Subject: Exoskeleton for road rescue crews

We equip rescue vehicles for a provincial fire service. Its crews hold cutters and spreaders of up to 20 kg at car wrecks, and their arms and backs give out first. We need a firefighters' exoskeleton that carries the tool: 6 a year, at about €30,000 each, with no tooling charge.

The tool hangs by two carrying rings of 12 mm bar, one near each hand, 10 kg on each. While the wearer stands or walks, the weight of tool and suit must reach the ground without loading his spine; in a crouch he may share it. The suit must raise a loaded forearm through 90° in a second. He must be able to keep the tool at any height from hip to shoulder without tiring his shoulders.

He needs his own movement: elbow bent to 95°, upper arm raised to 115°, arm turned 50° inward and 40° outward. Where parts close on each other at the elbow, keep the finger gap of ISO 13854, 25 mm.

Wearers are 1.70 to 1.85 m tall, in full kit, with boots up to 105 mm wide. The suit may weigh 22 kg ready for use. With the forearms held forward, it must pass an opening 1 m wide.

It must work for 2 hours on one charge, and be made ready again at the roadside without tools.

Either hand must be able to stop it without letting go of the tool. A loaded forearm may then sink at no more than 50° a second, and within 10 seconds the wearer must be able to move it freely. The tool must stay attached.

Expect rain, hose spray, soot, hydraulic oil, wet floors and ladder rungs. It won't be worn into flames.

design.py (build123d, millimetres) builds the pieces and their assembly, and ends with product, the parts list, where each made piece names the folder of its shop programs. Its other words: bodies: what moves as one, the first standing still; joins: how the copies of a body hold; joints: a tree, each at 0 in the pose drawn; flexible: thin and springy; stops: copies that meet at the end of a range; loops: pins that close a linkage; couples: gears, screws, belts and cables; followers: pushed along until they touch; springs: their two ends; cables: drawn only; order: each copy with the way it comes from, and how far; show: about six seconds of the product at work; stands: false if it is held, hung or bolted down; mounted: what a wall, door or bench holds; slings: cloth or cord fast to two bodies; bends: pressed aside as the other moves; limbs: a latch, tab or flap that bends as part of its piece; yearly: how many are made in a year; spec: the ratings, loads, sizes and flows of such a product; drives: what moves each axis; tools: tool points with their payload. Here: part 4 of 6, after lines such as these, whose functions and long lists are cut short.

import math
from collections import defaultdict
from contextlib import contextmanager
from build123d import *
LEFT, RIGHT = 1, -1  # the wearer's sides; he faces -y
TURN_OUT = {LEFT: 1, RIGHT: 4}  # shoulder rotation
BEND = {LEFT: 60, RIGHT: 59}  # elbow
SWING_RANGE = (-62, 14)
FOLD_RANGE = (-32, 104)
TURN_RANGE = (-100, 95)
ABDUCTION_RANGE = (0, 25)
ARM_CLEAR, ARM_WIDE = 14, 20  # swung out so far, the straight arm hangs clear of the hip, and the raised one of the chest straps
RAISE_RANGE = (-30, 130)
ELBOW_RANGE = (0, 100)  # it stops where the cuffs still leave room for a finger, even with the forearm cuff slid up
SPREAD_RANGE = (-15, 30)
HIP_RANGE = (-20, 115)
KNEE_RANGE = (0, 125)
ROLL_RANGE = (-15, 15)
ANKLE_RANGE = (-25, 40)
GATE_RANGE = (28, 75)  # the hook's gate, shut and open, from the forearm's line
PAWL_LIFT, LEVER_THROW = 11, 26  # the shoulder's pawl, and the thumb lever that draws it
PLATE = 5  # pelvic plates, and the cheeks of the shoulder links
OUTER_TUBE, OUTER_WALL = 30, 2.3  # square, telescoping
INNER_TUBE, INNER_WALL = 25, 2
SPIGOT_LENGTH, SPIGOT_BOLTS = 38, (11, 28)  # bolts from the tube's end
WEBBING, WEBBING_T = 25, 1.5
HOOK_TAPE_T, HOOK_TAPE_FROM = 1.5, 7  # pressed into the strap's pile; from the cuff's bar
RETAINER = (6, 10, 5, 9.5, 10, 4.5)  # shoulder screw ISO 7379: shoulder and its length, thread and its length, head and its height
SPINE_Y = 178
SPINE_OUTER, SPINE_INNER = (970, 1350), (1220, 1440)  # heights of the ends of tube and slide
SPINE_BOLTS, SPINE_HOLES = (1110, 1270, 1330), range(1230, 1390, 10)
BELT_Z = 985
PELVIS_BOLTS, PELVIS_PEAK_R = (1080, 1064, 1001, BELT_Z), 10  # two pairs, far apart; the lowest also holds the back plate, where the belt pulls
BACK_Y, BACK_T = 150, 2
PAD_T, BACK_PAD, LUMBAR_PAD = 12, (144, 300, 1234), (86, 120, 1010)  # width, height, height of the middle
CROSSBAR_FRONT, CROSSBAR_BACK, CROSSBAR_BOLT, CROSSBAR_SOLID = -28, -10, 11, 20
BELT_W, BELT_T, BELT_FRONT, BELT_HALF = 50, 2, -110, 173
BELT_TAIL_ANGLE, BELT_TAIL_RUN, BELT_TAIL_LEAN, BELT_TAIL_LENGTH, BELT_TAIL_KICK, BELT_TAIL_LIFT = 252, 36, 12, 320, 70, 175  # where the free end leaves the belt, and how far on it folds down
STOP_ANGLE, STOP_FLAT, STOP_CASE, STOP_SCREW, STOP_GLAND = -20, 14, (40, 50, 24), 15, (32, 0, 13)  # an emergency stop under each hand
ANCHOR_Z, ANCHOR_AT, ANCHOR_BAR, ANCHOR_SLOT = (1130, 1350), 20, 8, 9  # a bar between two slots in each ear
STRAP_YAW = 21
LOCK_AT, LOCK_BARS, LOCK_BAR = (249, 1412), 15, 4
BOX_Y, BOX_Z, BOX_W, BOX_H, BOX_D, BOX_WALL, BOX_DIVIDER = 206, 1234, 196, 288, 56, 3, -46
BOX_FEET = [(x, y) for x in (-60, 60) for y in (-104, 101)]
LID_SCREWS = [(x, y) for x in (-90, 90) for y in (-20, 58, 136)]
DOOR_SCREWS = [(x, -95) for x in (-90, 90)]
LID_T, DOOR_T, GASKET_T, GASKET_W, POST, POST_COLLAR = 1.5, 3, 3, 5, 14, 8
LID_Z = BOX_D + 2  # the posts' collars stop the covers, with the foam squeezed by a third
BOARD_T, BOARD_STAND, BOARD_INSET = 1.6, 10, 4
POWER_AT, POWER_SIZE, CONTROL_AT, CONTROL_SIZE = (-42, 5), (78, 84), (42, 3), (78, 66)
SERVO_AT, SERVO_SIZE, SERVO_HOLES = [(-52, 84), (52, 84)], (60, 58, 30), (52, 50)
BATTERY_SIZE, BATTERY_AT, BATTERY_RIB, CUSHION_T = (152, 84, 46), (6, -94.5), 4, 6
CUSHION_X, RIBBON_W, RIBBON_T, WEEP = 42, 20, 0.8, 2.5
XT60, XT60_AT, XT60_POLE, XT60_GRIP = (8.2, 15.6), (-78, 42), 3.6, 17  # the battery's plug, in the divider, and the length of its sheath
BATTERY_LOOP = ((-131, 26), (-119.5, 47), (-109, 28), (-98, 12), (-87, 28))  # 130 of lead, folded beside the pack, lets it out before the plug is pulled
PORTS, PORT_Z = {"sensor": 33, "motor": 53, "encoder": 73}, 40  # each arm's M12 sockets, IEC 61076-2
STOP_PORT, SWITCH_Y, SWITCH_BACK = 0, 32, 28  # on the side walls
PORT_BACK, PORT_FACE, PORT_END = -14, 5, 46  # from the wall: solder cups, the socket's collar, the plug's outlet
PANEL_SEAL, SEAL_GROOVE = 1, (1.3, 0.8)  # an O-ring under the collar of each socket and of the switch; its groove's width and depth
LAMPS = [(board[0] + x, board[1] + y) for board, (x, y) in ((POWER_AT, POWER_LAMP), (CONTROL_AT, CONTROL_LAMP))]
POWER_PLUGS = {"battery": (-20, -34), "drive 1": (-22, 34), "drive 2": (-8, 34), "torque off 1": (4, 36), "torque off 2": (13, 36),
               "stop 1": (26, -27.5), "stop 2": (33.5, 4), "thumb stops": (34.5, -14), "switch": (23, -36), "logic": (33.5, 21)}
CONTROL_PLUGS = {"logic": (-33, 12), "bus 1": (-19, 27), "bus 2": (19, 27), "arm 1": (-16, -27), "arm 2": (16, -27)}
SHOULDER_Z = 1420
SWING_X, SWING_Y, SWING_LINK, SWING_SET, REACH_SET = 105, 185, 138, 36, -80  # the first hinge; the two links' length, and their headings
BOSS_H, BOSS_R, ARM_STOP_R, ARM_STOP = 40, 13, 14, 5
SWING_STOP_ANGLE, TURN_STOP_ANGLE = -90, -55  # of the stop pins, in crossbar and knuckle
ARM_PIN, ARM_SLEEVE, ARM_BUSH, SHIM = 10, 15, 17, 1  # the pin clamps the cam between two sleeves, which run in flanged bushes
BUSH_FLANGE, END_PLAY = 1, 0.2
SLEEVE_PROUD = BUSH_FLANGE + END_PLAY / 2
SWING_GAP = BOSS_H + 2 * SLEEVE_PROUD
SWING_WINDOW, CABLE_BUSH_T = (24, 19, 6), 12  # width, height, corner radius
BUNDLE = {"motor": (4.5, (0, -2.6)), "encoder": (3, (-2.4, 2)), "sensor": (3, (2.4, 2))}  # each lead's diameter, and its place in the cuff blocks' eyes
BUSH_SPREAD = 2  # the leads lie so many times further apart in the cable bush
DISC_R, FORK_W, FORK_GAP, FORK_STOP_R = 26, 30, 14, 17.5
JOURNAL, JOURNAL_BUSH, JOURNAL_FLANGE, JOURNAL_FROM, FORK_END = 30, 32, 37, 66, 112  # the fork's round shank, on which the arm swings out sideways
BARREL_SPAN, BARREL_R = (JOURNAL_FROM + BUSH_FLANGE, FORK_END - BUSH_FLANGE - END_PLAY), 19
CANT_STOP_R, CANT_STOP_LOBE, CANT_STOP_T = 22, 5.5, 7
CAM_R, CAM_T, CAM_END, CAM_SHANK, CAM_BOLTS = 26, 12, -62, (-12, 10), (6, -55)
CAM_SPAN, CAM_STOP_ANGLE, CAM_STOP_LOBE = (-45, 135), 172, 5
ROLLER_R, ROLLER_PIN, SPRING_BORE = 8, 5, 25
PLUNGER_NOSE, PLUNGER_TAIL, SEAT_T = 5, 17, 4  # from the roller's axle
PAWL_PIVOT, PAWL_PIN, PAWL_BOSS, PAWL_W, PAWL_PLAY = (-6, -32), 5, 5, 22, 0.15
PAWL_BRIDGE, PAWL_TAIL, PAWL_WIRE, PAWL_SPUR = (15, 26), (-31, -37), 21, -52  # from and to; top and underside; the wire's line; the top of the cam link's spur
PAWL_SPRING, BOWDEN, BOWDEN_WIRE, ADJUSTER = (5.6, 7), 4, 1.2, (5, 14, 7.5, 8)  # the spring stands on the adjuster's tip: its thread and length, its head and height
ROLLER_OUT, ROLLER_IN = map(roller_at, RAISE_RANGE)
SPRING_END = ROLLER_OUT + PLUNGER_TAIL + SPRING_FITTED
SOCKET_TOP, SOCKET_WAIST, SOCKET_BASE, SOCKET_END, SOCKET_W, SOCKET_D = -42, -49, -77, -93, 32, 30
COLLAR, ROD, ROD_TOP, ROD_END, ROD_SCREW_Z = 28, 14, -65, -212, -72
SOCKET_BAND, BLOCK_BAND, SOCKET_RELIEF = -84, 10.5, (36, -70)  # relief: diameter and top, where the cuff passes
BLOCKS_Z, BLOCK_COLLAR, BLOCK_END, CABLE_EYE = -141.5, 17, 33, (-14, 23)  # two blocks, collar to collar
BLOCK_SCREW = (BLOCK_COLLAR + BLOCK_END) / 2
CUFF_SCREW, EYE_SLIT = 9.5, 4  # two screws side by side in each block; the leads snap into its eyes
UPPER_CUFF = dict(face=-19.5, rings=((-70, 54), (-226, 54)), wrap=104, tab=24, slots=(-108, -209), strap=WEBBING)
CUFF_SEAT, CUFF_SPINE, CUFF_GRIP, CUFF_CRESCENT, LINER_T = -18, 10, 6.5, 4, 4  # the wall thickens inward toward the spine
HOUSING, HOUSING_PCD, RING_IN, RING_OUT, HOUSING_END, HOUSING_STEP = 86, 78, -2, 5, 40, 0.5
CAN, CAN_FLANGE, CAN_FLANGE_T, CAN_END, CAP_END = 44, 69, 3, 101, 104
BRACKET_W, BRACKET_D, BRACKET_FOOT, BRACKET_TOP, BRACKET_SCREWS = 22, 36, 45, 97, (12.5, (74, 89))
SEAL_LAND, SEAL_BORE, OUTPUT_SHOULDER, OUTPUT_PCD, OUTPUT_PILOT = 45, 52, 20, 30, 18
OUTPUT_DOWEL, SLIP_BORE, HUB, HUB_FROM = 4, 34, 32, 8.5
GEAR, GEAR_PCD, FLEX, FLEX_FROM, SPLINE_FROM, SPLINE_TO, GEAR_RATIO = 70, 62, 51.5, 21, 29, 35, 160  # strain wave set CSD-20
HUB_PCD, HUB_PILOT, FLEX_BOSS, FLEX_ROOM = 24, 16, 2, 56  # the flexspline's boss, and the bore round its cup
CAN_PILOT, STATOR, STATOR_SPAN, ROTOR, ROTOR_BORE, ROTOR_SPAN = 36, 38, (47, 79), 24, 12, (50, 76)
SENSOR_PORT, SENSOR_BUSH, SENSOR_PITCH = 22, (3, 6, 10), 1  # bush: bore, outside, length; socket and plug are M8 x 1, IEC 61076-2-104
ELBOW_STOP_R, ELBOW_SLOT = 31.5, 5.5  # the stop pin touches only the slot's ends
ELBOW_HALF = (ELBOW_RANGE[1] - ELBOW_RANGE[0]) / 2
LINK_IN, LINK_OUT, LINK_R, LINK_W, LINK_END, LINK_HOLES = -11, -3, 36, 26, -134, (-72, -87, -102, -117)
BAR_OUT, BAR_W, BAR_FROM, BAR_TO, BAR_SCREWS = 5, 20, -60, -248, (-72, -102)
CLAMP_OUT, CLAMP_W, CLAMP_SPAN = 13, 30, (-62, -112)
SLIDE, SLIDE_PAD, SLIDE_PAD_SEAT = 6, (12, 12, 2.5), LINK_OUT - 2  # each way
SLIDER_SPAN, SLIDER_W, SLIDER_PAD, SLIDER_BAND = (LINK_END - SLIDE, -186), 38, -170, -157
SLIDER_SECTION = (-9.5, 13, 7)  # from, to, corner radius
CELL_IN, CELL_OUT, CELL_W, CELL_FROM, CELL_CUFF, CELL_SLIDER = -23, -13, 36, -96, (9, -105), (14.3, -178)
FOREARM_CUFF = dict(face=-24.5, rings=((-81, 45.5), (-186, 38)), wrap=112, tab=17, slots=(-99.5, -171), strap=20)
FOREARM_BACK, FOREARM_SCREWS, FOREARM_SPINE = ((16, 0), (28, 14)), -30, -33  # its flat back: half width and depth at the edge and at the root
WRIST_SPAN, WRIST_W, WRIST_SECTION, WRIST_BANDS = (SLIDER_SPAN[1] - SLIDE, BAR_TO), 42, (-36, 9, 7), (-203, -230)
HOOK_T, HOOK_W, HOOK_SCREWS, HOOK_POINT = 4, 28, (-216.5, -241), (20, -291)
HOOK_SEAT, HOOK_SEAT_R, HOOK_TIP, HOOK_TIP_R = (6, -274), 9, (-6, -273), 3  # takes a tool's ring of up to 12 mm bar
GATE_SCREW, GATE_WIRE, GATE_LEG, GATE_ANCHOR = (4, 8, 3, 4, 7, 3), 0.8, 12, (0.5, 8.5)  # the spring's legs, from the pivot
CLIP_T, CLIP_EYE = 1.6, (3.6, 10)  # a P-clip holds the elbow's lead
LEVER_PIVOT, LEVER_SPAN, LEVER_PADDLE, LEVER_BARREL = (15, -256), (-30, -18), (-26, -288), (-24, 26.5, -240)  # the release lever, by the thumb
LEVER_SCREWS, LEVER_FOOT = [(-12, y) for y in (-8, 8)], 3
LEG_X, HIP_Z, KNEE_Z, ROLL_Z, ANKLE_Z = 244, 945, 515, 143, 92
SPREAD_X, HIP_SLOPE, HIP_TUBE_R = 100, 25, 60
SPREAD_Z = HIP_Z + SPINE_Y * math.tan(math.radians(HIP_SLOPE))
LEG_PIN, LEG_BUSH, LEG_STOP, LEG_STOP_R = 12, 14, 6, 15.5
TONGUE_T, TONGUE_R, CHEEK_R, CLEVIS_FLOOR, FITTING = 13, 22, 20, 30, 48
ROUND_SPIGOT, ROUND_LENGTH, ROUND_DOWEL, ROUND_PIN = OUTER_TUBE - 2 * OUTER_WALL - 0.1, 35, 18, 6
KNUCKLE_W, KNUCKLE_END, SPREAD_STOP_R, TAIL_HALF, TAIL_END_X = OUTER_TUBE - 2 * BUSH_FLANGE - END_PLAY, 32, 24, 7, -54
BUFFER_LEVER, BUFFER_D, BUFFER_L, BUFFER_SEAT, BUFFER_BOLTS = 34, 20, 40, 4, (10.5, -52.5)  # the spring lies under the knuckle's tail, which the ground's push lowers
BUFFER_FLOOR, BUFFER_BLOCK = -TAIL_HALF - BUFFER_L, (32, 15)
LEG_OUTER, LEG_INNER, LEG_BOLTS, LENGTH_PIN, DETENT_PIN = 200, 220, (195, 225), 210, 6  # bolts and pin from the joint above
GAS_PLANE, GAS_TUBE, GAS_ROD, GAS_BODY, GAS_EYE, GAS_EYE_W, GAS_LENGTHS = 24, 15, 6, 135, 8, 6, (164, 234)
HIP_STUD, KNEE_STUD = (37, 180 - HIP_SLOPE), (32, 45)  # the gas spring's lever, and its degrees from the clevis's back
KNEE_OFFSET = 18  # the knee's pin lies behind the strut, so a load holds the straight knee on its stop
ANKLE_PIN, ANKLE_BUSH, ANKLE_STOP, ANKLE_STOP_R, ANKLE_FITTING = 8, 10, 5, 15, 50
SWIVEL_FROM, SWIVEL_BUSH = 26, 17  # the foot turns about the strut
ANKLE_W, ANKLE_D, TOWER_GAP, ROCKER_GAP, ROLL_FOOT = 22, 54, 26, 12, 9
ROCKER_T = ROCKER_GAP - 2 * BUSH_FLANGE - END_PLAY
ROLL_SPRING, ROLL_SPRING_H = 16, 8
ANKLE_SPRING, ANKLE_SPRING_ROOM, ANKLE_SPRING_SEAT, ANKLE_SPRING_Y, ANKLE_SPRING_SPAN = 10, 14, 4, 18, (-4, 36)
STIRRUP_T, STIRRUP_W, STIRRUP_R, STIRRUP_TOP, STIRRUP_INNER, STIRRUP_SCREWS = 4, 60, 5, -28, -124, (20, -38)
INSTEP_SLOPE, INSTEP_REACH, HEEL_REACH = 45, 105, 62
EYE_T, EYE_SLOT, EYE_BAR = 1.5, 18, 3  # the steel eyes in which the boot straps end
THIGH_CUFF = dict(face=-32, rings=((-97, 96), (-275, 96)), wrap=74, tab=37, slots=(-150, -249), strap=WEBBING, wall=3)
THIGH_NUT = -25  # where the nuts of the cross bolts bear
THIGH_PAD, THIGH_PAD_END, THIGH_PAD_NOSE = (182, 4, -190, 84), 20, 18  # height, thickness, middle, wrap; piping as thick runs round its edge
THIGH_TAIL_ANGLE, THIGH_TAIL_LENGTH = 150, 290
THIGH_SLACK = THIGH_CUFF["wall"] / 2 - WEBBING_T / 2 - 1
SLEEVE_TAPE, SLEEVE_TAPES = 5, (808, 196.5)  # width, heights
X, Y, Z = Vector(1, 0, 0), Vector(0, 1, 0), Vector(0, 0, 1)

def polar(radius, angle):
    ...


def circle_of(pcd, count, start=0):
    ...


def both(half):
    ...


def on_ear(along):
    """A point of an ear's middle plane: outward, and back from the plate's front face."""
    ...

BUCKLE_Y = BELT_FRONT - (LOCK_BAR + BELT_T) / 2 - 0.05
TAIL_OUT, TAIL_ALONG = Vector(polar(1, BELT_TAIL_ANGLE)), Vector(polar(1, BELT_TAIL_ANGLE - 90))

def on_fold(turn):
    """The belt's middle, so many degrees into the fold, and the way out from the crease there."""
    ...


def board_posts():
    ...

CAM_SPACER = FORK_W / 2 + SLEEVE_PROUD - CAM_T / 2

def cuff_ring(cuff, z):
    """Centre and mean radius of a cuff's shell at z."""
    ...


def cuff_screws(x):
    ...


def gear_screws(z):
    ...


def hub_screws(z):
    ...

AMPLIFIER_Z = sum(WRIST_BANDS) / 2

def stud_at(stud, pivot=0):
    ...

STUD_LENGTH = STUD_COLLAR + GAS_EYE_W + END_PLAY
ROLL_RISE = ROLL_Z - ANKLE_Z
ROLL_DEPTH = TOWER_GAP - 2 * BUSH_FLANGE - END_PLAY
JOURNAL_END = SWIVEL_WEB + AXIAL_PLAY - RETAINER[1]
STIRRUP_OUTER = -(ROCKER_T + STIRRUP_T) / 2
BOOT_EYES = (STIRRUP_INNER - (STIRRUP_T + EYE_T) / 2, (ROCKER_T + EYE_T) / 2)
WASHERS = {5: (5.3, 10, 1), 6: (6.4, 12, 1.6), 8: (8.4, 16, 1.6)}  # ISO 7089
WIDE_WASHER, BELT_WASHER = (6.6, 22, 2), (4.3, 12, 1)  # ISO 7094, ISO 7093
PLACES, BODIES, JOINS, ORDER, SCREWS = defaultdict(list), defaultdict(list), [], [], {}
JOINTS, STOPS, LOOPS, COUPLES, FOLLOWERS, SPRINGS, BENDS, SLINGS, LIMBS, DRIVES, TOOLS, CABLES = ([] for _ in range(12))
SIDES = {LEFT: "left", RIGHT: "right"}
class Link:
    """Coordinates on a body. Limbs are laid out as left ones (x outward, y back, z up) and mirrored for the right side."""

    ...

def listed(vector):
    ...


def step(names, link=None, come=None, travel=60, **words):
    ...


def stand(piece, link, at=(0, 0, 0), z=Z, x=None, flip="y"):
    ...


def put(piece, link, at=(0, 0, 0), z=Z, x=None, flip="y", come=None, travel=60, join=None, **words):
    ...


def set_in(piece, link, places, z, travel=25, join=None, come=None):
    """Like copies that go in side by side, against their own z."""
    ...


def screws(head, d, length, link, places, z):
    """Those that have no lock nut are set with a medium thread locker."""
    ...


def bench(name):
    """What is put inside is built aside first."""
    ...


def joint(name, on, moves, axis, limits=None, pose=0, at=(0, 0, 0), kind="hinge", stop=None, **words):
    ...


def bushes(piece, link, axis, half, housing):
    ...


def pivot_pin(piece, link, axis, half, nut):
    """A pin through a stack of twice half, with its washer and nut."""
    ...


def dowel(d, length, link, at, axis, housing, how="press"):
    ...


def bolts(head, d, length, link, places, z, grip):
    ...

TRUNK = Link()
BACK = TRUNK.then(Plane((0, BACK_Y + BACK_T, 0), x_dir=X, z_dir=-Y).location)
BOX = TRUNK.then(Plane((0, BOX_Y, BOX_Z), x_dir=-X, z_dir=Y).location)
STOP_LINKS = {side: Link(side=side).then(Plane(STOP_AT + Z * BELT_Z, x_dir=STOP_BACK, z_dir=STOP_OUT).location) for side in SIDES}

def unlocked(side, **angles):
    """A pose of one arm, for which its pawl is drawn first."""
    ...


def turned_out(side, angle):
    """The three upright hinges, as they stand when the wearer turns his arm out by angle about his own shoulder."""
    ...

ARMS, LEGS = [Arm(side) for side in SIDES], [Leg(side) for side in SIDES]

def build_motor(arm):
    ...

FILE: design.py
def build_elbow(arm):
    drive, output, elbow, forearm = arm.drive, arm.output, arm.elbow, arm.forearm
    motor = build_motor(arm)
    with bench(f"{arm.name} output") as output_set:
        shaft = put("Output shaft", output, x=X, flip="x")
        put("Encoder ring", output, come=Z, travel=10, join=(shaft, "glue"))
        slip = put("Tolerance ring", output, come=Z, travel=15, join=(shaft, "press"))
        put("Slip hub", output, x=X, flip="x", come=Z, travel=15, join=(slip, "press"))
        put("Retaining screw", output, Z * (HUB_FROM + RETAINER[1]), come=Z, travel=25)
        flexspline = put("Flexspline", output, x=X, flip="x", come=Z, travel=10)
        screws("Button", 4, 8, output, hub_screws(FLEX_FROM + FLEX_BOSS), Z)
        races = [stand("Output bearing outer ring", drive), stand("Output bearing inner ring", output)]
        step(races, drive, -Z, 30)
        put("Seal sleeve", output, come=-Z, travel=20)
        for y in both(OUTPUT_PCD / 2):
            dowel(OUTPUT_DOWEL, 12, output, (0, y, LINK_OUT), -Z, shaft, "glue")
    with bench(f"{arm.name} elbow bracket") as bracket_set:
        arm.bracket = put("Elbow bracket", elbow, x=X)
        put("Lip seal", drive, come=Z, travel=15, join=(arm.bracket, "press"))
    with bench(f"{arm.name} forearm link") as link_set:
        arm.link = put("Forearm link", forearm, x=X)
        pin = dowel(ARM_STOP, 12, forearm, (LINK_IN + 6, *polar(ELBOW_STOP_R, ELBOW_HALF - 90)), X, arm.link)
    with bench(f"{arm.name} elbow") as unit:
        housing = put("Gear housing", drive, x=X, flip="x")
        put("Sensor bush", drive, (0, HOUSING / 2, SENSOR_PORT), -Y, come=Y, travel=15, join=(housing, "glue"))
        put("Sensor socket", elbow, (SENSOR_PORT, 0, -HOUSING / 2), -Z, Y, "x", come=-Z, travel=15)  # it goes in before its cores are joined
        put("Output encoder", drive, come=-Z, travel=25, join=(housing, "glue"))
        put("Lead guard", drive, come=Z, travel=25, join=(housing, "glue"))
        step(output_set, drive, -Z, 35)
        step(bracket_set, drive, -Z, 25)
        screws("Button", 4, 40, drive, [(x, y, HOUSING_END) for x, y in circle_of(HOUSING_PCD, 6)], Z)
        put("Circular spline", drive, x=X, flip="x", come=Z, travel=15)
        step(motor, drive, Z, 20)  # the gear is greased, and the drive's flanges get a liquid gasket
        screws("Button", 3, 18, drive, gear_screws(HOUSING_END + CAN_FLANGE_T), Z)
        step(link_set, drive, -Z, 15)
        screws("Button", 4, 14, output, [(x, y, LINK_IN) for x, y in circle_of(OUTPUT_PCD, 6)], -Z)
        put("Sensor plug", elbow, (SENSOR_PORT, 0, -HOUSING / 2), -Z, Y, "x", come=-Z, travel=15)
    JOINS.extend([[races[0], housing, "press"], [races[1], shaft, "press"]])
    bend = joint("elbow", elbow, forearm, -X, ELBOW_RANGE, BEND[arm.side], stop=(pin, arm.bracket), after={f"{arm.name} shoulder abduction": ARM_CLEAR})
    spin = joint("rotor", drive, arm.rotor, -Z, at=Z * ROTOR_SPAN[0])
    COUPLES.append({"follows": spin, "drive": bend, "ratio": -GEAR_RATIO, "between": [arm.wave, flexspline], "unit": True})
    # 0.27 N m x 160 x 0.65 gives 28 N m; the servo drive limits the peak to 38, well under the 55 at which the tolerance ring slips.
    DRIVES.append({"joint": bend, "by": [arm.stator, arm.magnets], "rated": 28, "peak": 38, "speed": 120, "brake": False})
    return unit


def strap_on(limb, link, z, cuff):
    strap = put(f"{limb} strap", link, Z * z, x=X, join=(cuff, "tie"), in_place="threaded")
    put(f"{limb} hook tape", link, Z * z, x=X, come=Z, travel=WEBBING + 5, join=(strap, "sew"))
    return strap


def build_forearm(arm):
    forearm, slider = arm.forearm, arm.slider
    with bench(f"{arm.name} forearm cuff") as cuff_set:
        block_name = put("Cuff slider", slider, x=X)
        put("Slider lining", slider, x=X, in_place="threaded")
        pad = put("Slide pad", slider, (SLIDE_PAD_SEAT, 0, SLIDER_SPAN[0] - SLIDE_PAD[1] / 2 - 1), X, Y, come=Z, travel=20, join=(block_name, "glue"))
        x0, x1, _ = SLIDER_SECTION
        put("Slider hose clamp", slider, ((x0 + x1) / 2, 0, SLIDER_BAND), -Z, -Y, "z", come=Z, travel=30, join=(block_name, "clamp"))
        put("Load cell", slider, x=X, come=-X, travel=15)
        screws("Button", 4, 35, slider, [(x1, y, CELL_SLIDER[1]) for y in both(CELL_SLIDER[0])], X)
        cuff = put("Forearm cuff", slider, x=X, come=-X, travel=15)
        screws("Button", 4, 16, slider, [(FOREARM_SCREWS, y, CELL_CUFF[1]) for y in both(CELL_CUFF[0])], -X)
        put("Forearm liner", slider, (FOREARM_SPINE, 0, -147), -X, Y, come=-X, travel=100, join=(cuff, "glue"))
        for piece, z in zip(("Forearm", "Wrist"), FOREARM_CUFF["slots"]):
            strap_on(piece, slider, z, cuff)
        if arm.side == LEFT:
            put("Tape wrap", slider, x=X, join=(cuff, "glue"), in_place="wound")
    with bench(f"{arm.name} wrist block") as wrist_set:
        wrist = put("Wrist block", forearm, x=X)
        put("Load cell amplifier", forearm, (LINK_OUT - 0.3, 0, AMPLIFIER_Z), -X, Y, come=X, travel=35, join=(wrist, "glue"))
        set_in("Insert M3", forearm, [(*at, BAR_TO) for at in LEVER_SCREWS], -Z, 12, (wrist, "press"))
        x0, x1, _ = WRIST_SECTION
        for z in WRIST_BANDS:
            put("Wrist hose clamp", forearm, ((x0 + x1) / 2, 0, z), -Z, -Y, "z", come=-Z, travel=60, join=(wrist, "clamp"))
    with bench(f"{arm.name} forearm") as unit:
        bar = put("Forearm bar", forearm, x=X)
        step(cuff_set, forearm, -Z, 180)
        step(wrist_set, forearm, -Z, 70)
        hook = put("Tool hook", forearm, X * (BAR_OUT + HOOK_T / 2), x=X, flip="x", come=-Z, travel=70)
        screws("Button", 5, 10, forearm, [(BAR_OUT + HOOK_T, 0, z) for z in HOOK_SCREWS], X)
        gate = put("Hook gate", arm.gate, x=X, come=X, travel=15)
        spring = put(f"Gate spring {arm.name}", arm.gate_pivot, z=X, x=Y, come=X, travel=15)
        put("Gate screw", arm.gate_pivot, X * GATE_SCREW[1], X, come=X, travel=18)
        arm.release = [stand(f"Release lever {arm.name}", arm.lever, x=X, flip="x"), stand(f"Lever body {arm.name}", forearm, x=X, flip="x")]
        step(arm.release, forearm, -Z, 15)
        screws("Button", 3, 8, forearm, [(*at, BAR_TO - LEVER_FOOT) for at in LEVER_SCREWS], -Z)
    joint("cuff slide", forearm, slider, Z, both(SLIDE), at=(1, 0, SLIDER_BAND), kind="slide", stop=[(block_name, wrist), (block_name, arm.link)], holds_by=[pad, bar])
    joint("hook gate", forearm, arm.gate, X, GATE_RANGE, GATE_RANGE[0], stop=(gate, hook))
    SPRINGS.append({"copy": spring, "from": arm.gate_pivot.on((-2, *GATE_ANCHOR)), "to": arm.gate.on((-2, 0, -GATE_LEG))})
    TOOLS.append({"on": hook, "at": listed(forearm.point((BAR_OUT + HOOK_T / 2, *HOOK_SEAT))), "payload_kg": 10})
    return unit


def build_arm(arm):
    elbow_set, forearm_set = build_elbow(arm), build_forearm(arm)
    saddles, saddle_sets = [], []
    for name, way in (("upper", Z), ("lower", -Z)):
        with bench(f"{arm.name} {name} cuff block") as saddle_set:
            saddles.append(put("Cuff block", arm.cuff, Z * BLOCKS_Z, way, X))
            set_in("Insert M4", arm.cuff, [Vector(CUFF_SEAT, y, BLOCKS_Z) + way * BLOCK_SCREW for y in both(CUFF_SCREW)], -X, 12, (saddles[-1], "press"))  # melted in
            put("Arm hose clamp", arm.cuff, Z * BLOCKS_Z + way * BLOCK_BAND, x=X, flip="z", come=-way, travel=20, join=(saddles[-1], "clamp"))
        saddle_sets.append(saddle_set)
    with bench(f"{arm.name} upper arm cuff") as block_set:
        cuff = put("Upper arm cuff", arm.cuff, x=X)
        for saddle_set in saddle_sets:
            step(saddle_set, arm.cuff, X, 20)
        screws("Button", 4, 12, arm.cuff, cuff_screws(CUFF_SEAT - CUFF_GRIP), -X)
        put("Upper arm liner", arm.cuff, (CUFF_SEAT - CUFF_SPINE, 0, BLOCKS_Z), -X, Y, come=-X, travel=120, join=(cuff, "glue"))
        strap_on("Upper arm", arm.cuff, UPPER_CUFF["slots"][0], cuff)
    with bench(f"{arm.name} arm") as unit:
        step(elbow_set)
        step(forearm_set, arm.forearm, -Z, 90)
        put("Bar clamp", arm.forearm, x=X, come=X, travel=20)
        put("Lead clip", arm.forearm, (CLAMP_OUT, 0, BAR_SCREWS[1]), X, Y, come=X, travel=10)
        for length, z, under in zip((22, 25), BAR_SCREWS, (0, CLIP_T)):
            screws("Cap", 5, length, arm.forearm, [(CLAMP_OUT + under, 0, z)], X)
        bar = put("Arm rod", arm.upper, x=X, come=Z, travel=50, join=(arm.bracket, "clamp"))
        screws("Cap", 4, 20, arm.elbow, [(BRACKET_W / 2, y, z) for y in both(BRACKET_SCREWS[0]) for z in BRACKET_SCREWS[1]], X)
        step(block_set, arm.upper, Z, 170)
    JOINS.extend([saddle, bar, "clamp"] for saddle in saddles)
    return unit


def build_shoulder(arm):
    fork, upper, knuckle = arm.fork, arm.upper, arm.knuckle
    with bench(f"{arm.name} knuckle") as knuckle_set:
        boss = put("Shoulder knuckle", knuckle, x=X, flip="z")
        bushes("Swing bush", knuckle, Z, BOSS_H / 2, boss)
        bushes("Barrel bush", arm.barrel.then(Pos(0, sum(BARREL_SPAN) / 2, 0)), Y, (BARREL_SPAN[1] - BARREL_SPAN[0]) / 2, boss)
    with bench(f"{arm.name} plunger") as plunger_set:
        plunger = put("Plunger", arm.plunger, z=Y, x=X, flip="x")
        roller = put("Cam roller", arm.plunger, z=X, come=-Y, travel=20)
    with bench(f"{arm.name} shoulder") as unit:
        housing = put("Shoulder fork", fork, x=X, flip="x")
        bushes("Pivot bush", fork, X, FORK_W / 2, housing)
        cant_stop = dowel(ARM_STOP, 12, fork, (0, JOURNAL_FROM, CANT_STOP_R), Y, housing)
        cam = put("Cam link", upper, x=X, flip="x", come=-Y, travel=70)
        stop = dowel(ARM_STOP, 28, upper, (0, *polar(FORK_STOP_R, CAM_STOP_ANGLE)), X, cam)
        for way in (X, -X):
            put("Cam spacer", upper, way * ((CAM_T + CAM_SPACER) / 2), way, come=way, travel=20)
            put("Shim", upper, way * (FORK_W / 2 + SLEEVE_PROUD), way, come=way, travel=10)
        pivot_pin("Shoulder pin", upper, X, FORK_W / 2 + SLEEVE_PROUD + SHIM, "Thin locknut")
        put("Shoulder pawl", arm.pawl, x=X, flip="x", path=[listed(upper.way(-Z) * 6), listed(upper.way(Y) * 45)])
        dowel(PAWL_PIN, PAWL_W, upper, (0, *PAWL_PIVOT), X, cam)
        pawl_spring = put("Pawl spring", upper, (0, PAWL_WIRE, PAWL_SPUR), come=Y, travel=15)
        put("Cable adjuster", upper, (0, PAWL_WIRE, CAM_END), -Z, come=-Z, travel=18)
        step(plunger_set, fork, Y, 100)
        axle = dowel(ROLLER_PIN, 28, arm.plunger, (0, 0, 0), X, plunger, "glue")
        spring = put("Shoulder spring", fork, Y * (ROLLER_OUT + PLUNGER_TAIL), Y, come=Y, travel=70)
        put("Spring seat", fork, Y * (SPRING_END + SEAT_T), -Y, come=Y, travel=25)
        step(knuckle_set, fork, Y, 55)
        put("Spring cap", fork, Y * FORK_END, Y, X, "x", come=Y, travel=12)  # screwed home with the arm raised, where the spring is slackest, and set with thread locker
        put("Preload screw", fork, Y * (SPRING_END + SEAT_T + 20), Y, come=Y, travel=25)
        socket = put("Arm socket", upper, x=X, come=-Z, travel=40)
        screws("Button", 5, 30, upper, [(SOCKET_W / 2, y, CAM_BOLTS[1]) for y in both(CAM_BOLTS[0])], X)
        put("Arm hose clamp", upper, Z * SOCKET_BAND, x=X, flip="z", come=-Z, travel=20, join=(socket, "clamp"))
    arm.boss, arm.cant_stop, arm.raise_stop = boss, (cant_stop, boss), (stop, housing)
    arm.follower = plunger, roller, cam, axle, housing
    SPRINGS.append({"copy": spring, "from": fork.on(Y * SPRING_END), "to": arm.plunger.on(Y * PLUNGER_TAIL)})
    SPRINGS.append({"copy": pawl_spring, "from": upper.on((0, PAWL_WIRE, PAWL_SPUR)), "to": arm.pawl.on((0, PAWL_WIRE, PAWL_TAIL[1]))})
    return unit


def upright_hinge(forked, inner, stop, boss):
    """A pin through a link's fork, and the stop pin that is pressed into the boss through the fork's slots."""
    pivot_pin("Swing pin", forked, Z, SWING_GAP / 2 + PLATE, "Thin locknut")
    return dowel(ARM_STOP, 50, inner, polar(ARM_STOP_R, stop), Z, boss)


def hang_arm(arm, shoulder_set, arm_set, crossbar):
    swing, reach, side = arm.swing, arm.reach, arm.side
    with bench(f"{arm.name} reach link") as reach_set:
        outer = put("Reach link", reach, x=X, flip="z")
        bushes("Swing bush", reach, Z, BOSS_H / 2, outer)
        put("Cable bush", reach, X * (SWING_LINK / 2), -Y, X, "x", come=Y, travel=25, join=(outer, "press"))
    inner = put("Swing link", swing, x=X, flip="z", come=X, travel=45)
    swing_stop = upright_hinge(swing, arm.root, SWING_STOP_ANGLE, crossbar)
    step(reach_set, swing, X, 45)
    fold_stop = upright_hinge(arm.swing_end, reach, 0, outer)
    step(shoulder_set, reach, X, 45)
    turn_stop = upright_hinge(arm.reach_end, arm.knuckle, TURN_STOP_ANGLE, arm.boss)
    step(arm_set, arm.upper, -Z, 35)
    screws("Button", 5, 30, arm.upper, [(SOCKET_W / 2, 0, ROD_SCREW_Z)], X)  # it carries the arm, and with the hose clamp draws the slit shut
    stand_clear = lambda **angles: {f"{arm.name} shoulder {name}": angle for name, angle in angles.items()}
    joint("shoulder swing", arm.root, swing, Z, SWING_RANGE, stop=(swing_stop, inner), after=stand_clear(fold=85, rotation=-30))
    joint("shoulder fold", swing, reach, Z, FOLD_RANGE, stop=(fold_stop, inner), after=stand_clear(swing=12, rotation=40, abduction=ARM_CLEAR))
    joint("shoulder rotation", reach, arm.knuckle, Z, TURN_RANGE, TURN_OUT[side], stop=(turn_stop, outer), after=stand_clear(fold=85, abduction=ARM_CLEAR / 2))
    joint("shoulder abduction", arm.knuckle, arm.fork, -Y, ABDUCTION_RANGE, stop=arm.cant_stop, holds_by="load")  # the arm that is strapped to it swings it out, and it falls back on its inner stop
    plunger, roller, cam, axle, housing = arm.follower
    # The pawl clicks over its teeth as the arm is raised, and holds it every 15 degrees from hanging to level.
    # The lever at the thumb draws it by a Bowden cable and stays so; the spring then bears the arm's weight, and the wearer sets the angle.
    lever = joint("release lever", arm.forearm, arm.lever, -X, (0, LEVER_THROW), at=(LEVER_SPAN[0], *LEVER_PIVOT), holds_by=arm.release)
    pawl = joint("shoulder pawl", arm.upper, arm.pawl, -X, (0, PAWL_LIFT), at=(0, *PAWL_PIVOT))
    COUPLES.append({"follows": pawl, "drive": lever, "ratio": round(PAWL_LIFT / LEVER_THROW, 4), "cable": True})
    joint("shoulder flexion", arm.fork, arm.upper, -X, RAISE_RANGE, stop=arm.raise_stop, holds_by=[roller, cam], after={**unlocked(side, shoulder_abduction=ARM_WIDE), **turned_out(side, 12)})
    slide = joint("plunger", arm.fork, arm.plunger, Y, (ROLLER_IN - 0.05, ROLLER_OUT + 0.05), ROLLER_OUT, kind="slide", stop=(axle, housing))
    FOLLOWERS.append({"joint": slide, "between": [roller, cam], "toward": -1})


def strut(link, lower_half, slide):
    """A telescoping link: the outer tube goes on the tongue, and the inner tube slides into it."""
    half = OUTER_TUBE / 2
    tube = put("Leg outer tube", link, Z * -(FITTING + LEG_OUTER), x=X, come=-Z, travel=50)
    bolts("Button", 5, 40, link, [(0, -half, -FITTING - z) for z in SPIGOT_BOLTS], -Y, OUTER_TUBE)
    step(lower_half, link, -Z, 190)
    pin = put("Length pin", link, (0, half, -LENGTH_PIN), Y, -Z, come=Y, travel=42)
    JOINS.extend([pin, wall, "snap"] for wall in (tube, slide))
    return tube


def inner_strut(link, start):
    tube = put("Leg inner tube", link, Z * start, x=X, come=Z, travel=50)
    bolts("Button", 5, 35, link, [(0, -INNER_TUBE / 2, start + z) for z in SPIGOT_BOLTS], -Y, INNER_TUBE)
    return tube


def gas_spring(name, link, above, stud, beyond=0):
    """From the stud on the clevis above to the upper cross bolt of the strut at link; beyond: what else the bolts hold, in thickness."""
    low, high = Vector(GAS_PLANE, 0, -LEG_BOLTS[0]), Vector(GAS_PLANE, *stud)
    top = (link.place.inverse() * above.place * Pos(high)).position
    tube = link.then(Plane(low, x_dir=X, z_dir=top - low).location, f"{name} gas tube")
    piston = tube.then(Pos(0, 0, (top - low).length), f"{name} gas rod")
    for body, at in ((link, low), (above, high)):
        put("Spring stud", body, (OUTER_TUBE / 2, at.Y, at.Z), X, come=X, travel=20)
    step([stand("Gas spring tube", tube, x=X), stand("Gas spring rod", piston, x=X)], link, X, 25)
    screws("Button", 6, 20, above, [(OUTER_TUBE / 2 + STUD_LENGTH, high.Y, high.Z)], X)
    screws("Button", 6, 50 + beyond, link, [(OUTER_TUBE / 2 + STUD_LENGTH, 0, low.Z)], X)
    set_in("Washer M6", link, [(OUTER_TUBE / 2, 0, -LEG_BOLTS[1])], X)
    screws("Button", 6, 40 + beyond, link, [(OUTER_TUBE / 2 + WASHERS[6][2], 0, -LEG_BOLTS[1])], X)
    joint(f"{name} gas eye", link, tube, X)
    joint(f"{name} gas spring", tube, piston, Z, GAS_LENGTHS, (top - low).length, kind="slide")
    LOOPS.append({"between": [piston.body, above.body], "at": listed(piston.point()), "axis": listed(X)})


def build_foot(leg):
    foot, ankle, (screw_y, screw_z) = leg.foot, leg.ankle, STIRRUP_SCREWS
    with bench(f"{leg.name} foot") as foot_set:
        rocker = put("Ankle rocker", foot, x=X, flip="x")
        bushes("Rocker bush", foot, X, ROCKER_T / 2, rocker)
        leg.stirrup = put("Stirrup", foot, x=X, come=-X, travel=15)
        put("Stirrup tread", foot, ((STIRRUP_INNER + STIRRUP_OUTER) / 2, 0, -ANKLE_Z), x=X, come=-Z, travel=10, join=(leg.stirrup, "glue"))
        screws("Button", 5, 25, foot, [(STIRRUP_OUTER - STIRRUP_T / 2, y, screw_z) for y in both(screw_y)], -X)
        screws("Button", 5, 16, foot, [(STIRRUP_INNER + STIRRUP_T / 2, y, screw_z) for y in both(screw_y)], X)
        for piece, reach, y, turn in (("Heel strap", HEEL_REACH, screw_y, 0), ("Instep strap", INSTEP_REACH, -screw_y, 180 - INSTEP_SLOPE)):
            loop, middle = foot.then(Pos(0, y, screw_z) * Rot(turn, 0, 0)), sum(BOOT_EYES) / 2
            eyes = [put("Strap eye", loop, X * x, x=X, flip="x", come=way, travel=15) for x, way in zip(BOOT_EYES, (-X, X))]
            buckle = put("Boot buckle", loop, (middle, reach, 0), x=-X, flip="z", come=Y, travel=15)
            for eye, way in zip(eyes, (-1, 1)):
                JOINS.append([put(piece, loop, X * middle, Z * way, X * way, "z", join=(eye, "tie"), in_place="threaded"), buckle, "tie"])
        for x, way in zip(BOOT_EYES, (-X, X)):
            places = [Vector(x, y, screw_z) + way * (EYE_T / 2) for y in both(screw_y)]
            set_in("Washer M5", foot, places, way, 12)
            set_in("Locknut M5", foot, [at + way * WASHERS[5][2] for at in places], way, 12)
    with bench(f"{leg.name} ankle") as unit:
        leg.block = put("Ankle block", ankle, x=X)
        pads = set_in("Ankle spring", ankle, [(0, y, ANKLE_SPRING_SPAN[1]) for y in both(ANKLE_SPRING_Y)], -Z, 65, (leg.block, "press"))
        leg.roll_spring = put("Roll spring", ankle, Z * (ROLL_RISE - ROLL_FOOT - ROLL_SPRING_H), come=Z, travel=35, join=(leg.block, "press"))
        step(foot_set, foot, -Z, 45)
        pivot_pin("Ankle pin", ankle, X, ANKLE_W / 2, "Thin locknut")
        leg.ankle_stop = dowel(ANKLE_STOP, 22, ankle, Z * -ANKLE_STOP_R, X, leg.block), rocker
    BENDS.extend([pad, rocker] for pad in pads)
    leg.ankle_spring = [pads[0], rocker]
    return unit

def build_leg(leg):
    thigh, shank, half = leg.thigh, leg.shank, OUTER_TUBE / 2
    ankle_set = build_foot(leg)
    with bench(f"{leg.name} lower shank") as lower_shank:
        swivel = put("Ankle swivel", leg.roll, x=X)
        put("Swivel bush", leg.roll, Z * (SWIVEL_FROM + BUSH_FLANGE), -Z, come=-Z, travel=20, join=(swivel, "press"))
        ankle_tongue = put("Ankle tongue", leg.swivel, x=X, come=-Z, travel=25)
        bushes("Roll bush", leg.swivel, Y, ROLL_DEPTH / 2, ankle_tongue)
        put("Retaining screw", leg.swivel, Z * (JOURNAL_END + RETAINER[1]), come=Z, travel=60)
        shank_tube = inner_strut(leg.roll, ANKLE_FITTING)
    with bench(f"{leg.name} shank") as shank_set:
        knee_tongue = put("Knee tongue", shank, x=X, flip="x")
        bushes("Leg bush", shank.then(Pos(0, KNEE_OFFSET, 0)), X, TONGUE_T / 2, knee_tongue)
        strut(shank, lower_shank, shank_tube)
    with bench(f"{leg.name} lower thigh") as lower_thigh:
        knee_clevis = put("Knee clevis", leg.knee, x=X, flip="x")
        thigh_slide = inner_strut(leg.knee, FITTING)
    with bench(f"{leg.name} hip link") as hip_set:
        knuckle = put("Hip knuckle", leg.hip, x=X)
        bushes("Pelvis bush", leg.hip, Y, KNUCKLE_W / 2, knuckle)
        tube = put(f"Hip tube {leg.name}", leg.hip.then(Rot(HIP_SLOPE, 0, 0)), x=X, flip="z", come=X, travel=45, join=(knuckle, "glue"))
        dowel(ROUND_PIN, 30, leg.hip, X * (KNUCKLE_END + ROUND_DOWEL), Y, knuckle)
        hip_clevis = put("Hip clevis", leg.clevis, x=X, flip="x", come=-Z, travel=45, join=(tube, "glue"))
        dowel(ROUND_PIN, 30, leg.clevis, Z * (FITTING + ROUND_DOWEL), X, hip_clevis)
    with bench(f"{leg.name} thigh cuff") as cuff_set:
        cuff = put("Thigh cuff", thigh, x=X)
        for z in LEG_BOLTS:
            put("Locknut M6", thigh, (THIGH_NUT, 0, -z), -X, Y, come=-X, travel=15)
        pad = put("Thigh pad", thigh, Z * THIGH_PAD[2], x=X, come=Z, travel=220, join=(cuff, "glue"))
        put("Pad piping", thigh, Z * THIGH_PAD[2], x=X, join=(pad, "sew"), in_place="wound")
        straps = [strap_on("Thigh", thigh, z, cuff) for z in THIGH_CUFF["slots"]]
        if leg.side == LEFT:
            x, r = cuff_ring(THIGH_CUFF, 0)
            out = Vector(polar(1, THIGH_TAIL_ANGLE))
            put("Thigh strap tail", thigh, Vector(x, 0, THIGH_CUFF["slots"][1]) + out * (r - THIGH_SLACK + HOOK_TAPE_T + 2 * WEBBING_T), out.cross(Z), -Z, come=out, travel=20, join=(straps[1], "sew"))
    with bench(f"{leg.name} leg") as unit:
        hip_tongue = put("Hip tongue", thigh, x=X, flip="x")
        bushes("Leg bush", thigh, X, TONGUE_T / 2, hip_tongue)
        thigh_tube = strut(thigh, lower_thigh, thigh_slide)
        step(shank_set, shank, -Z, 60)
        pivot_pin("Leg pin", leg.knee.then(Pos(0, KNEE_OFFSET, 0)), X, half, "Thin locknut")
        knee_stop = dowel(LEG_STOP, 30, leg.knee, (0, KNEE_OFFSET, LEG_STOP_R), X, knee_clevis)
        step(hip_set, leg.clevis, Z, 70)
        pivot_pin("Leg pin", leg.clevis, X, half, "Thin locknut")
        hip_stop = dowel(LEG_STOP, 30, leg.clevis, Z * LEG_STOP_R, X, hip_clevis)
        gas_spring("knee", shank, leg.knee, stud_at(KNEE_STUD, KNEE_OFFSET))
        set_in("Locknut M6", shank, [(-half, 0, -z) for z in LEG_BOLTS], -X, 14)
        tapes = [put(f"{name} sleeve tape", link, Z * (z - top), x=X, join=(tube, "tie"), in_place="tied")
                 for name, link, top, z, tube in zip(("Thigh", "Shank"), (thigh, shank), (HIP_Z, KNEE_Z), SLEEVE_TAPES, (thigh_tube, shank_tube))]
        panels = lambda name, way: [put(f"{name} {part} sleeve", link, x=X, come=way, travel=50) for part, link in (("thigh", leg.sleeve), ("shank", leg.low_sleeve))]
        inner = panels("Inner", -X)
        step(cuff_set, thigh, -X, 25)
        gas_spring("hip", thigh, leg.clevis, stud_at(HIP_STUD), -THIGH_NUT - OUTER_TUBE // 2)
        outer = panels("Outer", X)
        JOINS.extend([*seam, "sew"] for seam in (inner, outer, *zip(outer, inner), *zip(inner, tapes), *zip(outer, tapes)))
        top = put("Sleeve top", leg.sleeve, x=X, join=(inner[0], "sew"), in_place="wound")
        JOINS.append([top, outer[0], "sew"])
        step(ankle_set, leg.ankle, -Z, 30)
        pivot_pin("Roll pin", leg.ankle.then(Pos(0, 0, ROLL_RISE)), -Y, ANKLE_D / 2, "Thin locknut")
    # The sleeve's rear seam is hook-and-loop tape, so it opens for service; its cloth folds at the knee
    SLINGS.extend([name, thigh.body, shank.body] for name in inner + outer)
    leg.knuckle, leg.stops = knuckle, ((hip_stop, hip_tongue), (knee_stop, knee_tongue), (ankle_tongue, leg.block))
    return unit


def arm_up(side):
    return {**turned_out(side, 35), **unlocked(side, shoulder_flexion=110)}


def hang_leg(leg, plate, buffer):
    pivot_pin("Pelvis pin", leg.root, -Y, OUTER_TUBE / 2 + PLATE, "Locknut")
    stop = dowel(LEG_STOP, 40, leg.hip, X * -SPREAD_STOP_R, Y, leg.knuckle)
    BENDS.extend([[buffer, leg.knuckle], [leg.roll_spring, leg.stops[2][0]]])
    tail_up = {**arm_up(RIGHT), "belt tail": BELT_TAIL_LIFT}
    # The wearer's leg moves and holds all six joints, and lifts the foot to do so. Gas springs straighten hip and knee; urethane springs resist abduction, and centre roll and ankle
    worn = dict(holds_by="load", lifted=True)
    joint("hip abduction", leg.root, leg.hip, -Y, SPREAD_RANGE, stop=(stop, plate), after={f"{SIDES[-leg.side]} hip abduction": 25, **tail_up}, holds_by=[buffer, leg.knuckle], lifted=True)
    joint("hip flexion", leg.hip, leg.thigh, -X, HIP_RANGE, stop=leg.stops[0], after=tail_up if leg.side == RIGHT else arm_up(LEFT), **worn)
    joint("knee", leg.thigh, leg.shank, X, KNEE_RANGE, at=Y * KNEE_OFFSET, stop=leg.stops[1], **worn)
    joint("foot turn", leg.shank, leg.swivel, Z, holds_by="load")
    joint("foot roll", leg.swivel, leg.ankle, Y, ROLL_RANGE, at=Z * ROLL_RISE, stop=leg.stops[2], holds_by=[leg.roll_spring, leg.stops[2][0]], lifted=True)
    joint("ankle", leg.ankle, leg.foot, X, ANKLE_RANGE, stop=leg.ankle_stop, holds_by=leg.ankle_spring, lifted=True)


def ports():
    on_top = [(lead.capitalize(), Vector(side * x, BOX_H / 2, PORT_Z), Y) for lead, x in PORTS.items() for side in SIDES]
    return on_top + [("Stop", Vector(side * BOX_W / 2, STOP_PORT, PORT_Z), X * side) for side in SIDES]


def through_wall(piece, seal, thread, back, at, way):
    """A fitting goes into the box's wall with its O-ring on, and gets its nut inside."""
    with bench(f"{piece.lower()} {len(PLACES[piece]) + 1}") as fitting:
        put(piece, BOX, at, way, Z)
        put(seal, BOX, at + way * (SEAL_GROOVE[1] / 2), way, come=-way, travel=back + 4)
    step(fitting, BOX, way, back + 4)
    put(f"Thin nut M{thread}", BOX, at - way * BOX_WALL, -way, Z if way == Y else Y, come=-way, travel=back)


def build_box():
    top = BOARD_STAND + BOARD_T
    with bench("battery door") as door_set:
        door = put("Battery door", BOX, Z * LID_Z, x=X)
        for x in both(CUSHION_X):
            put("Battery cushion", BOX, (BATTERY_AT[0] + x, BATTERY_AT[1], LID_Z - CUSHION_T), x=X, come=-Z, travel=10, join=(door, "glue"))
    feet = []
    for k, (x, y) in enumerate(BOX_FEET):
        with bench(f"standoff {k + 1}") as foot:
            put("Box standoff", BOX, (x, y, 0), -Z)
            put("Standoff seal", BOX, (x, y, -SEAL_GROOVE[1] / 2), -Z, come=Z, travel=5)
        feet.append(foot)
    with bench("box") as unit:
        box = put("Electronics box", BOX, x=X)
        set_in("Insert M3", BOX, [(x, y, BOARD_STAND) for x, y in board_posts()], Z, 60, (box, "press"))  # the inserts are melted in
        set_in("Insert M4", BOX, [(x, y, LID_Z) for x, y in LID_SCREWS + DOOR_SCREWS], Z, 12, (box, "press"))
        for foot in feet:
            step(foot, BOX, -Z, 10)
        screws("Button", 5, 12, BOX, [(x, y, BOX_WALL) for x, y in BOX_FEET], Z)
        put("Power board", BOX, (*POWER_AT, BOARD_STAND), x=X, come=Z)
        put("Controller board", BOX, (*CONTROL_AT, BOARD_STAND), x=X, come=Z)
        for at in SERVO_AT:
            put("Servo drive", BOX, (*at, BOARD_STAND), x=X, come=Z)
        screws("Button", 3, 6, BOX, [(x, y, top) for x, y in board_posts()], Z)
        for lead, at, way in ports():
            through_wall(f"{lead} lead socket", "Socket seal", 12, -PORT_BACK, at, way)
        inlet = Vector(XT60_AT[0], BOX_DIVIDER - 3, XT60_AT[1])
        socket = put("Battery socket", BOX, inlet, -Y, X, come=-Y, travel=15, join=(box, "glue"))
        through_wall("Power switch", "Switch seal", 16, SWITCH_BACK, Vector(BOX_W / 2, SWITCH_Y, PORT_Z), X)
        put("Box gasket", BOX, Z * BOX_D, x=X, come=Z, travel=10, join=(box, "glue"))
        lid = put("Box lid", BOX, Z * LID_Z, x=X, come=Z, travel=10)
        set_in("Light pipe", BOX, [(x, y, LID_Z + LID_T) for x, y in LAMPS], Z, 50, (lid, "glue"))
        screws("Button", 4, 10, BOX, [(x, y, LID_Z + LID_T) for x, y in LID_SCREWS], Z)
        put("Battery plug", BOX, inlet, -Y, X, come=-Y, travel=10, join=(socket, "press"))
        battery = put("Battery", BOX, (*BATTERY_AT, BOX_WALL + BATTERY_RIB), x=X, come=Z)
        put("Pull ribbon", BOX, (*BATTERY_AT, BOX_WALL + BATTERY_RIB), x=X, come=Z, join=(battery, "glue"))
        step(door_set, BOX, Z, 15)
        set_in("Thumb screw", BOX, [(x, y, LID_Z + DOOR_T) for x, y in DOOR_SCREWS], Z, 15)
    return unit


def build_harness(back_plate, belt):
    put("Back pad", BACK, (0, BACK_PAD[2], BACK_T), x=X, come=Z, travel=20, join=(back_plate, "glue"))
    put("Lumbar pad", BACK, (0, LUMBAR_PAD[2], BACK_T), x=X, come=Z, travel=20, join=(back_plate, "glue"))
    for link in STOP_LINKS.values():
        step([stand("Stop case", link, x=X), stand("Stop button", link, Z * STOP_CASE[2], x=X)], link, Z, 20)
        places = [Vector(0, y, -BELT_T) for y in both(STOP_SCREW)]
        set_in("Wide washer M4", link, places, -Z, 10)
        screws("Button", 4, 8, link, [at - Z * BELT_WASHER[2] for at in places], -Z)
    fold, root, anchor = on_fold(180)[0], -0.8 * BELT_W, on_ear(ANCHOR_AT) + Y * BACK_Y
    LIMBS.append({"name": "belt tail", "of": belt, "box": [[-BELT_TAIL_LENGTH, -BELT_TAIL_LENGTH, root - BELT_TAIL_LENGTH], [0, 0, root]],
                  "at": listed(Vector(fold.X, fold.Y, BELT_Z + root) + TAIL_OUT * BELT_T), "axis": listed(TAIL_OUT.cross(Z)), "range": [0, BELT_TAIL_LIFT], "after": arm_up(RIGHT)})
    for side in SIDES:
        ahead = Vector(polar(1, STRAP_YAW - 90))
        plane = Link(side=side).then(Plane(anchor, x_dir=ahead, z_dir=ahead.cross(Z)).location)
        lock = put("Ladder lock", plane, LOCK_AT, x=X, flip="z", come=X, travel=20)
        over = put("Shoulder webbing", plane, x=X, flip="z", in_place="threaded")  # its sewn loop is captive on the bar of the ear
        put("Shoulder pad", plane, x=X, flip="z", come=-Y, travel=120, join=(over, "sew"))
        put("Box stitch", plane, x=X, flip="z", join=(over, "sew"), in_place="threaded")
        put(f"Chest webbing {SIDES[side]}", plane, x=X, flip="z", in_place="threaded")  # the ladder lock holds its other end by friction
        JOINS.append([over, lock, "sew"])


def build_exoskeleton():
    half, slide = OUTER_TUBE / 2, INNER_TUBE / 2
    limbs = [(arm, build_shoulder(arm), build_arm(arm)) for arm in ARMS]
    leg_sets, box_set = [build_leg(leg) for leg in LEGS], build_box()
    with bench("crossbar") as bar_set:
        crossbar = put("Crossbar", TRUNK, (0, SPINE_Y, SHOULDER_Z), x=X)
        for arm in ARMS:
            bushes("Swing bush", arm.root, Z, BOSS_H / 2, crossbar)
        put("Spine slide", TRUNK, (0, SPINE_Y, SPINE_INNER[0]), x=X, come=Y, travel=20)
        screws("Button", 6, 40, TRUNK, [(0, SPINE_Y + slide, SHOULDER_Z + z) for z in both(CROSSBAR_BOLT)], Y)
    with bench("back plate") as back_set:
        back_plate = put("Back plate", BACK, x=X)
        put("Belt buckle", TRUNK, (0, BUCKLE_Y, BELT_Z), x=X, come=-Y, travel=20)
        belt = put("Waist belt", TRUNK, Z * BELT_Z, x=X, in_place="threaded")  # through the plate's slots and the buckle's adjuster
        put("Belt spacer", BACK, Y * BELT_Z, -Z, come=-Z, travel=10)
    put("Spine tube", TRUNK, (0, SPINE_Y, SPINE_OUTER[0]), x=X)
    plates = [put("Pelvic plate", TRUNK, (0, SPINE_Y + way * half, SPREAD_Z), Y * way, X * -way, come=Y * way, travel=20) for way in (-1, 1)]
    bolts("Button", 6, 50, TRUNK, [(0, SPINE_Y - half - PLATE, z) for z in PELVIS_BOLTS[:-1]], -Y, OUTER_TUBE + 2 * PLATE)
    for leg, leg_set in zip(LEGS, leg_sets):
        with bench(f"{leg.name} buffer") as buffer_set:
            seat_block = put("Buffer block", leg.root, X * -BUFFER_LEVER, x=X)
            buffer = put("Hip spring", leg.root, (-BUFFER_LEVER, 0, BUFFER_FLOOR), come=Z, travel=10, join=(seat_block, "press"))
        step(leg_set, leg.root, X, 100)
        hang_leg(leg, plates[0], buffer)
        step(buffer_set, TRUNK, -Z, 60)
        bolts("Button", 5, 50, leg.root, [(x - BUFFER_LEVER, -half - PLATE, BUFFER_BOLTS[1]) for x in both(BUFFER_BOLTS[0])], -Y, OUTER_TUBE + 2 * PLATE)
    step(bar_set, TRUNK, Z, 130)
    set_in("Plate spacer", TRUNK, [(0, SPINE_Y - half, z) for z in SPINE_BOLTS], -Y, 15)
    step(back_set, TRUNK, -Y, 20)
    set_in("Wide washer M6", TRUNK, [(0, BACK_Y, z) for z in (BELT_Z, *SPINE_BOLTS)], -Y, 10)
    bolts("Button", 6, 60, TRUNK, [(0, BACK_Y - WIDE_WASHER[2], BELT_Z)], -Y, SPINE_Y + half + PLATE - BACK_Y + WIDE_WASHER[2])
    bolts("Button", 6, 55, TRUNK, [(0, BACK_Y - WIDE_WASHER[2], z) for z in SPINE_BOLTS], -Y, SPINE_Y + half - BACK_Y + WIDE_WASHER[2])
    step(box_set, TRUNK, Y, 70)
    screws("Button", 5, 12, BACK, [(x, BOX_Z + y, BACK_T) for x, y in BOX_FEET], Z)
    for arm, shoulder_set, arm_set in limbs:
        hang_arm(arm, shoulder_set, arm_set, crossbar)
    for lead, at, way in ports():
        put(f"{lead} lead plug", BOX, at, way, Z, come=way, travel=15)
    build_harness(back_plate, belt)


BODIES["trunk"] = []
build_exoskeleton()


# ---- Cables
PLUG_TOP, SOCKET_ROW, JUMPER_TOP = BOARD_STAND + 13, SERVO_SIZE[1] / 2 - 5, 44
TIES = (((-22, 14, 28), Y), ((-22, -22, 16), Y + Z * 1.6))  # where the leads are bundled as they arch over the shoulder


def cable(d, finish, way):
    """way: (link, point) or (link, point, direction); without a direction it runs smoothly from neighbour to neighbour."""
    points, through = [stop[0].point(stop[1]) for stop in way], []
    for k, (link, _, *direction) in enumerate(way):
        heading = link.way(direction[0]) if direction else sum(((b - a).normalized() for a, b in zip(points[max(k - 1, 0):], points[max(k, 1):k + 2])), Vector()).normalized()
        through.append([link.body, listed(points[k]), listed(heading)])
    CABLES.append({"d": d, "finish": finish, "through": through})


def socket(board, at, aside=0):
    return Vector(board[0] + at[0] + aside, board[1] + at[1], PLUG_TOP)


def jumper(d, finish, start, end, rise=JUMPER_TOP):
    cable(d, finish, [(BOX, start, Z), (BOX, (start + end) / 2 + Z * (rise - (start.Z + end.Z) / 2)), (BOX, end, -Z)])


def wire_box():
    power, control = (lambda name, aside=0: socket(POWER_AT, POWER_PLUGS[name], aside)), (lambda name: socket(CONTROL_AT, CONTROL_PLUGS[name]))
    for pole, finish in ((-1, "black rubber"), (1, "red rubber")):
        x, z = XT60_AT[0], XT60_AT[1] + pole * XT60_POLE
        loop = [(BOX, (x + 1.7 * pole, *at), way) for at, way in zip(BATTERY_LOOP, (Z, Y, -Z, Y, Z))]
        cable(3, finish, [(BOX, (BATTERY_AT[0] - BATTERY_SIZE[0] / 2, BATTERY_LOOP[0][0], 14 + 2 * pole), -X), *loop, (BOX, (x, BOX_DIVIDER - 10 - XT60_GRIP, z), Y)])
        cable(3, finish, [(BOX, (x, BOX_DIVIDER + 6, z), Y), (BOX, (x + 9, BOX_DIVIDER + 18, z - 1), X + Y * 0.7 - Z * 0.3), (BOX, power("battery", pole * XT60_POLE), -Z)])
        for k, at in enumerate(SERVO_AT):
            jumper(2.2, finish, power(f"drive {k + 1}", pole * 2.5), socket(at, (pole * 2.5 - 10, -SOCKET_ROW)), JUMPER_TOP + pole * 1.5)
        cable(1.4, finish, [(BOX, (BOX_W / 2 - SWITCH_BACK, SWITCH_Y + pole * 3, PORT_Z), -X), (BOX, (30, 28 + pole * 2, 52)), (BOX, power("switch", pole * 1.25), -Z)])
    jumper(3, "grey rubber", power("logic"), control("logic"), JUMPER_TOP - 10)
    for k, at in enumerate(SERVO_AT):
        jumper(3, "grey rubber", control(f"bus {k + 1}"), socket(at, (12, -SOCKET_ROW)), JUMPER_TOP - 6)
        jumper(2, "yellow rubber", power(f"torque off {k + 1}"), socket(at, (2, -SOCKET_ROW)), JUMPER_TOP + 5)


def wire_stop(side):
    """From the power board to the socket in the box's side, and from its plug down to the belt."""
    out, link, body = X * -side, STOP_LINKS[side], Link(side=side)
    port, plug = out * (BOX_W / 2) + Vector(0, STOP_PORT, PORT_Z), socket(POWER_AT, POWER_PLUGS["stop 1" if side == LEFT else "stop 2"])
    cable(3, "yellow rubber", [(BOX, plug, Z), (BOX, plug + out * 22 + Z * 19), (BOX, port + out * PORT_BACK, out)])
    cable(4.5, "black rubber", [(BOX, port + out * PORT_END, out), (body, (166, BOX_Y + 24, BOX_Z - 28)), (body, (180 if side == LEFT else 200, 140, 1115)), (body, (202, 56, 1036)), (link, STOP_GLAND, -X)])


def wire_port(arm, lead):
    """From the lead's board to the back of its socket."""
    k, out = 0 if arm.side == LEFT else 1, -arm.side
    x = out * PORTS[lead]
    if lead == "sensor":
        plug = socket(CONTROL_AT, CONTROL_PLUGS[f"arm {k + 1}"])
        start = [(BOX, plug, Z), (BOX, plug + Vector(0, 22, 24)), (BOX, (x, 90, PORT_Z + 5))]
        chain = socket(POWER_AT, POWER_PLUGS["thumb stops"]) + Y * (2.5 * arm.side)
        cable(2, "yellow rubber", [(BOX, chain, Z), (BOX, (out * 5, 24, PORT_Z + 11)), (BOX, (out * 14, 96, PORT_Z + 6)), (BOX, (x - out * 3, BOX_H / 2 + PORT_BACK, PORT_Z), Y)])
    else:
        start = [(BOX, (x if lead == "motor" else x - out * 4, SERVO_AT[k][1] + SOCKET_ROW, PLUG_TOP), Z)]
    cable(BUNDLE[lead][0], "black rubber", start + [(BOX, (x, BOX_H / 2 + PORT_BACK, PORT_Z), Y)])


def from_box(arm, lead):
    """From the lead's plug, round the outside of the folding hinge and through the bush in the reach link, to the shoulder."""
    x, (u, v) = PORTS[lead], BUNDLE[lead][1]
    held, half = Vector(SWING_LINK / 2 + BUSH_SPREAD * u, 0, BUSH_SPREAD * v), Y * (CABLE_BUSH_T / 2 + 3)
    return [(BOX, (-arm.side * x, BOX_H / 2 + PORT_END, PORT_Z), Y), (Link(side=arm.side), (x + 38, BOX_Y + PORT_Z + 8 + 2 * u, SHOULDER_Z + 58 - x / 3)),
            (arm.swing, (SWING_LINK - 24, 30 + 2 * u, 8 + 2 * v)), (arm.swing, (SWING_LINK + 28 + u, 22 + 2 * u, 2 * v)), (arm.reach, (14, 40 + 2 * u, 2 * v), X), (arm.reach, held + half, -Y), (arm.reach, held - half, -Y),
            (arm.reach, (SWING_LINK - 24, 2 * u - 36, 4 + 2 * v))]


def down_the_arm(arm, lead):
    """Along the inside of the fork, past the shoulder disc and down in front of the cuff; the right arm's sensor lead hangs in a loop outside."""
    u, v = BUNDLE[lead][1]
    beside = [(arm.fork, (u - 38, 72, 14 + v))]
    if arm.side == RIGHT and lead == "sensor":
        return [(arm.fork, (-34, 76, 20)), (arm.fork, (-2, 48, 29)), (arm.fork, (24, 42, 18)), (arm.fork, (38, 36, -12)), (arm.upper, (72, 14, -44)), (arm.upper, (91, 4, -112)), (arm.upper, (72, 2, -164)), (arm.elbow, (36, 8, 78))]
    over = beside + [(arm.fork, Vector(at) + X * u + X.cross(way).normalized() * v, -way) for at, way in TIES]
    if arm.side == LEFT and lead != "sensor":
        return over + [(arm.upper, (u - 32, v - 38, -30)), (arm.cuff, (u - 20, v - 58, -125)), (arm.cuff, (u - 4, v - 44, -195))]
    eye = lambda z: (arm.cuff, (CABLE_EYE[0] + u, v - CABLE_EYE[1], z), -Z)
    return over + [(arm.upper, (u - 27, v - 30, -30)), eye(BLOCKS_Z + BLOCK_END + 2), eye(BLOCKS_Z - BLOCK_END - 1)]


def release_cable(arm):
    """The Bowden cable runs down the back of the arm, with slack round the elbow; its wire goes from the lever's drum to a nipple on the pawl."""
    upper, forearm, (x, y, z) = arm.upper, arm.forearm, LEVER_BARREL
    eye, seated = lambda z: (arm.cuff, (*CABLE_EYE, z), Z), Vector(0, PAWL_WIRE, CAM_END - 2)
    sheath = [(forearm, LEVER_BARREL, Z), (forearm, (x + 10, y + 6, -170)), (forearm, (-8, 48, -70)), (arm.elbow, (2, 66, -22)), (arm.elbow, (4, 58, 42)),
              eye(BLOCKS_Z - BLOCK_END), eye(BLOCKS_Z + BLOCK_END), (upper, seated - Z * ADJUSTER[3], Z), (upper, seated, Z)]
    cable(BOWDEN, "black plastic", sheath)
    cable(BOWDEN_WIRE, "stainless steel", [(arm.lever, (x, y, LEVER_PIVOT[1]), Z), *sheath, (arm.pawl, (0, PAWL_WIRE, PAWL_TAIL[0]), Z)])
    cable(BOWDEN, "stainless steel", [(arm.pawl, (0, PAWL_WIRE, PAWL_TAIL[0] + rise), Z) for rise in (0, 3)])
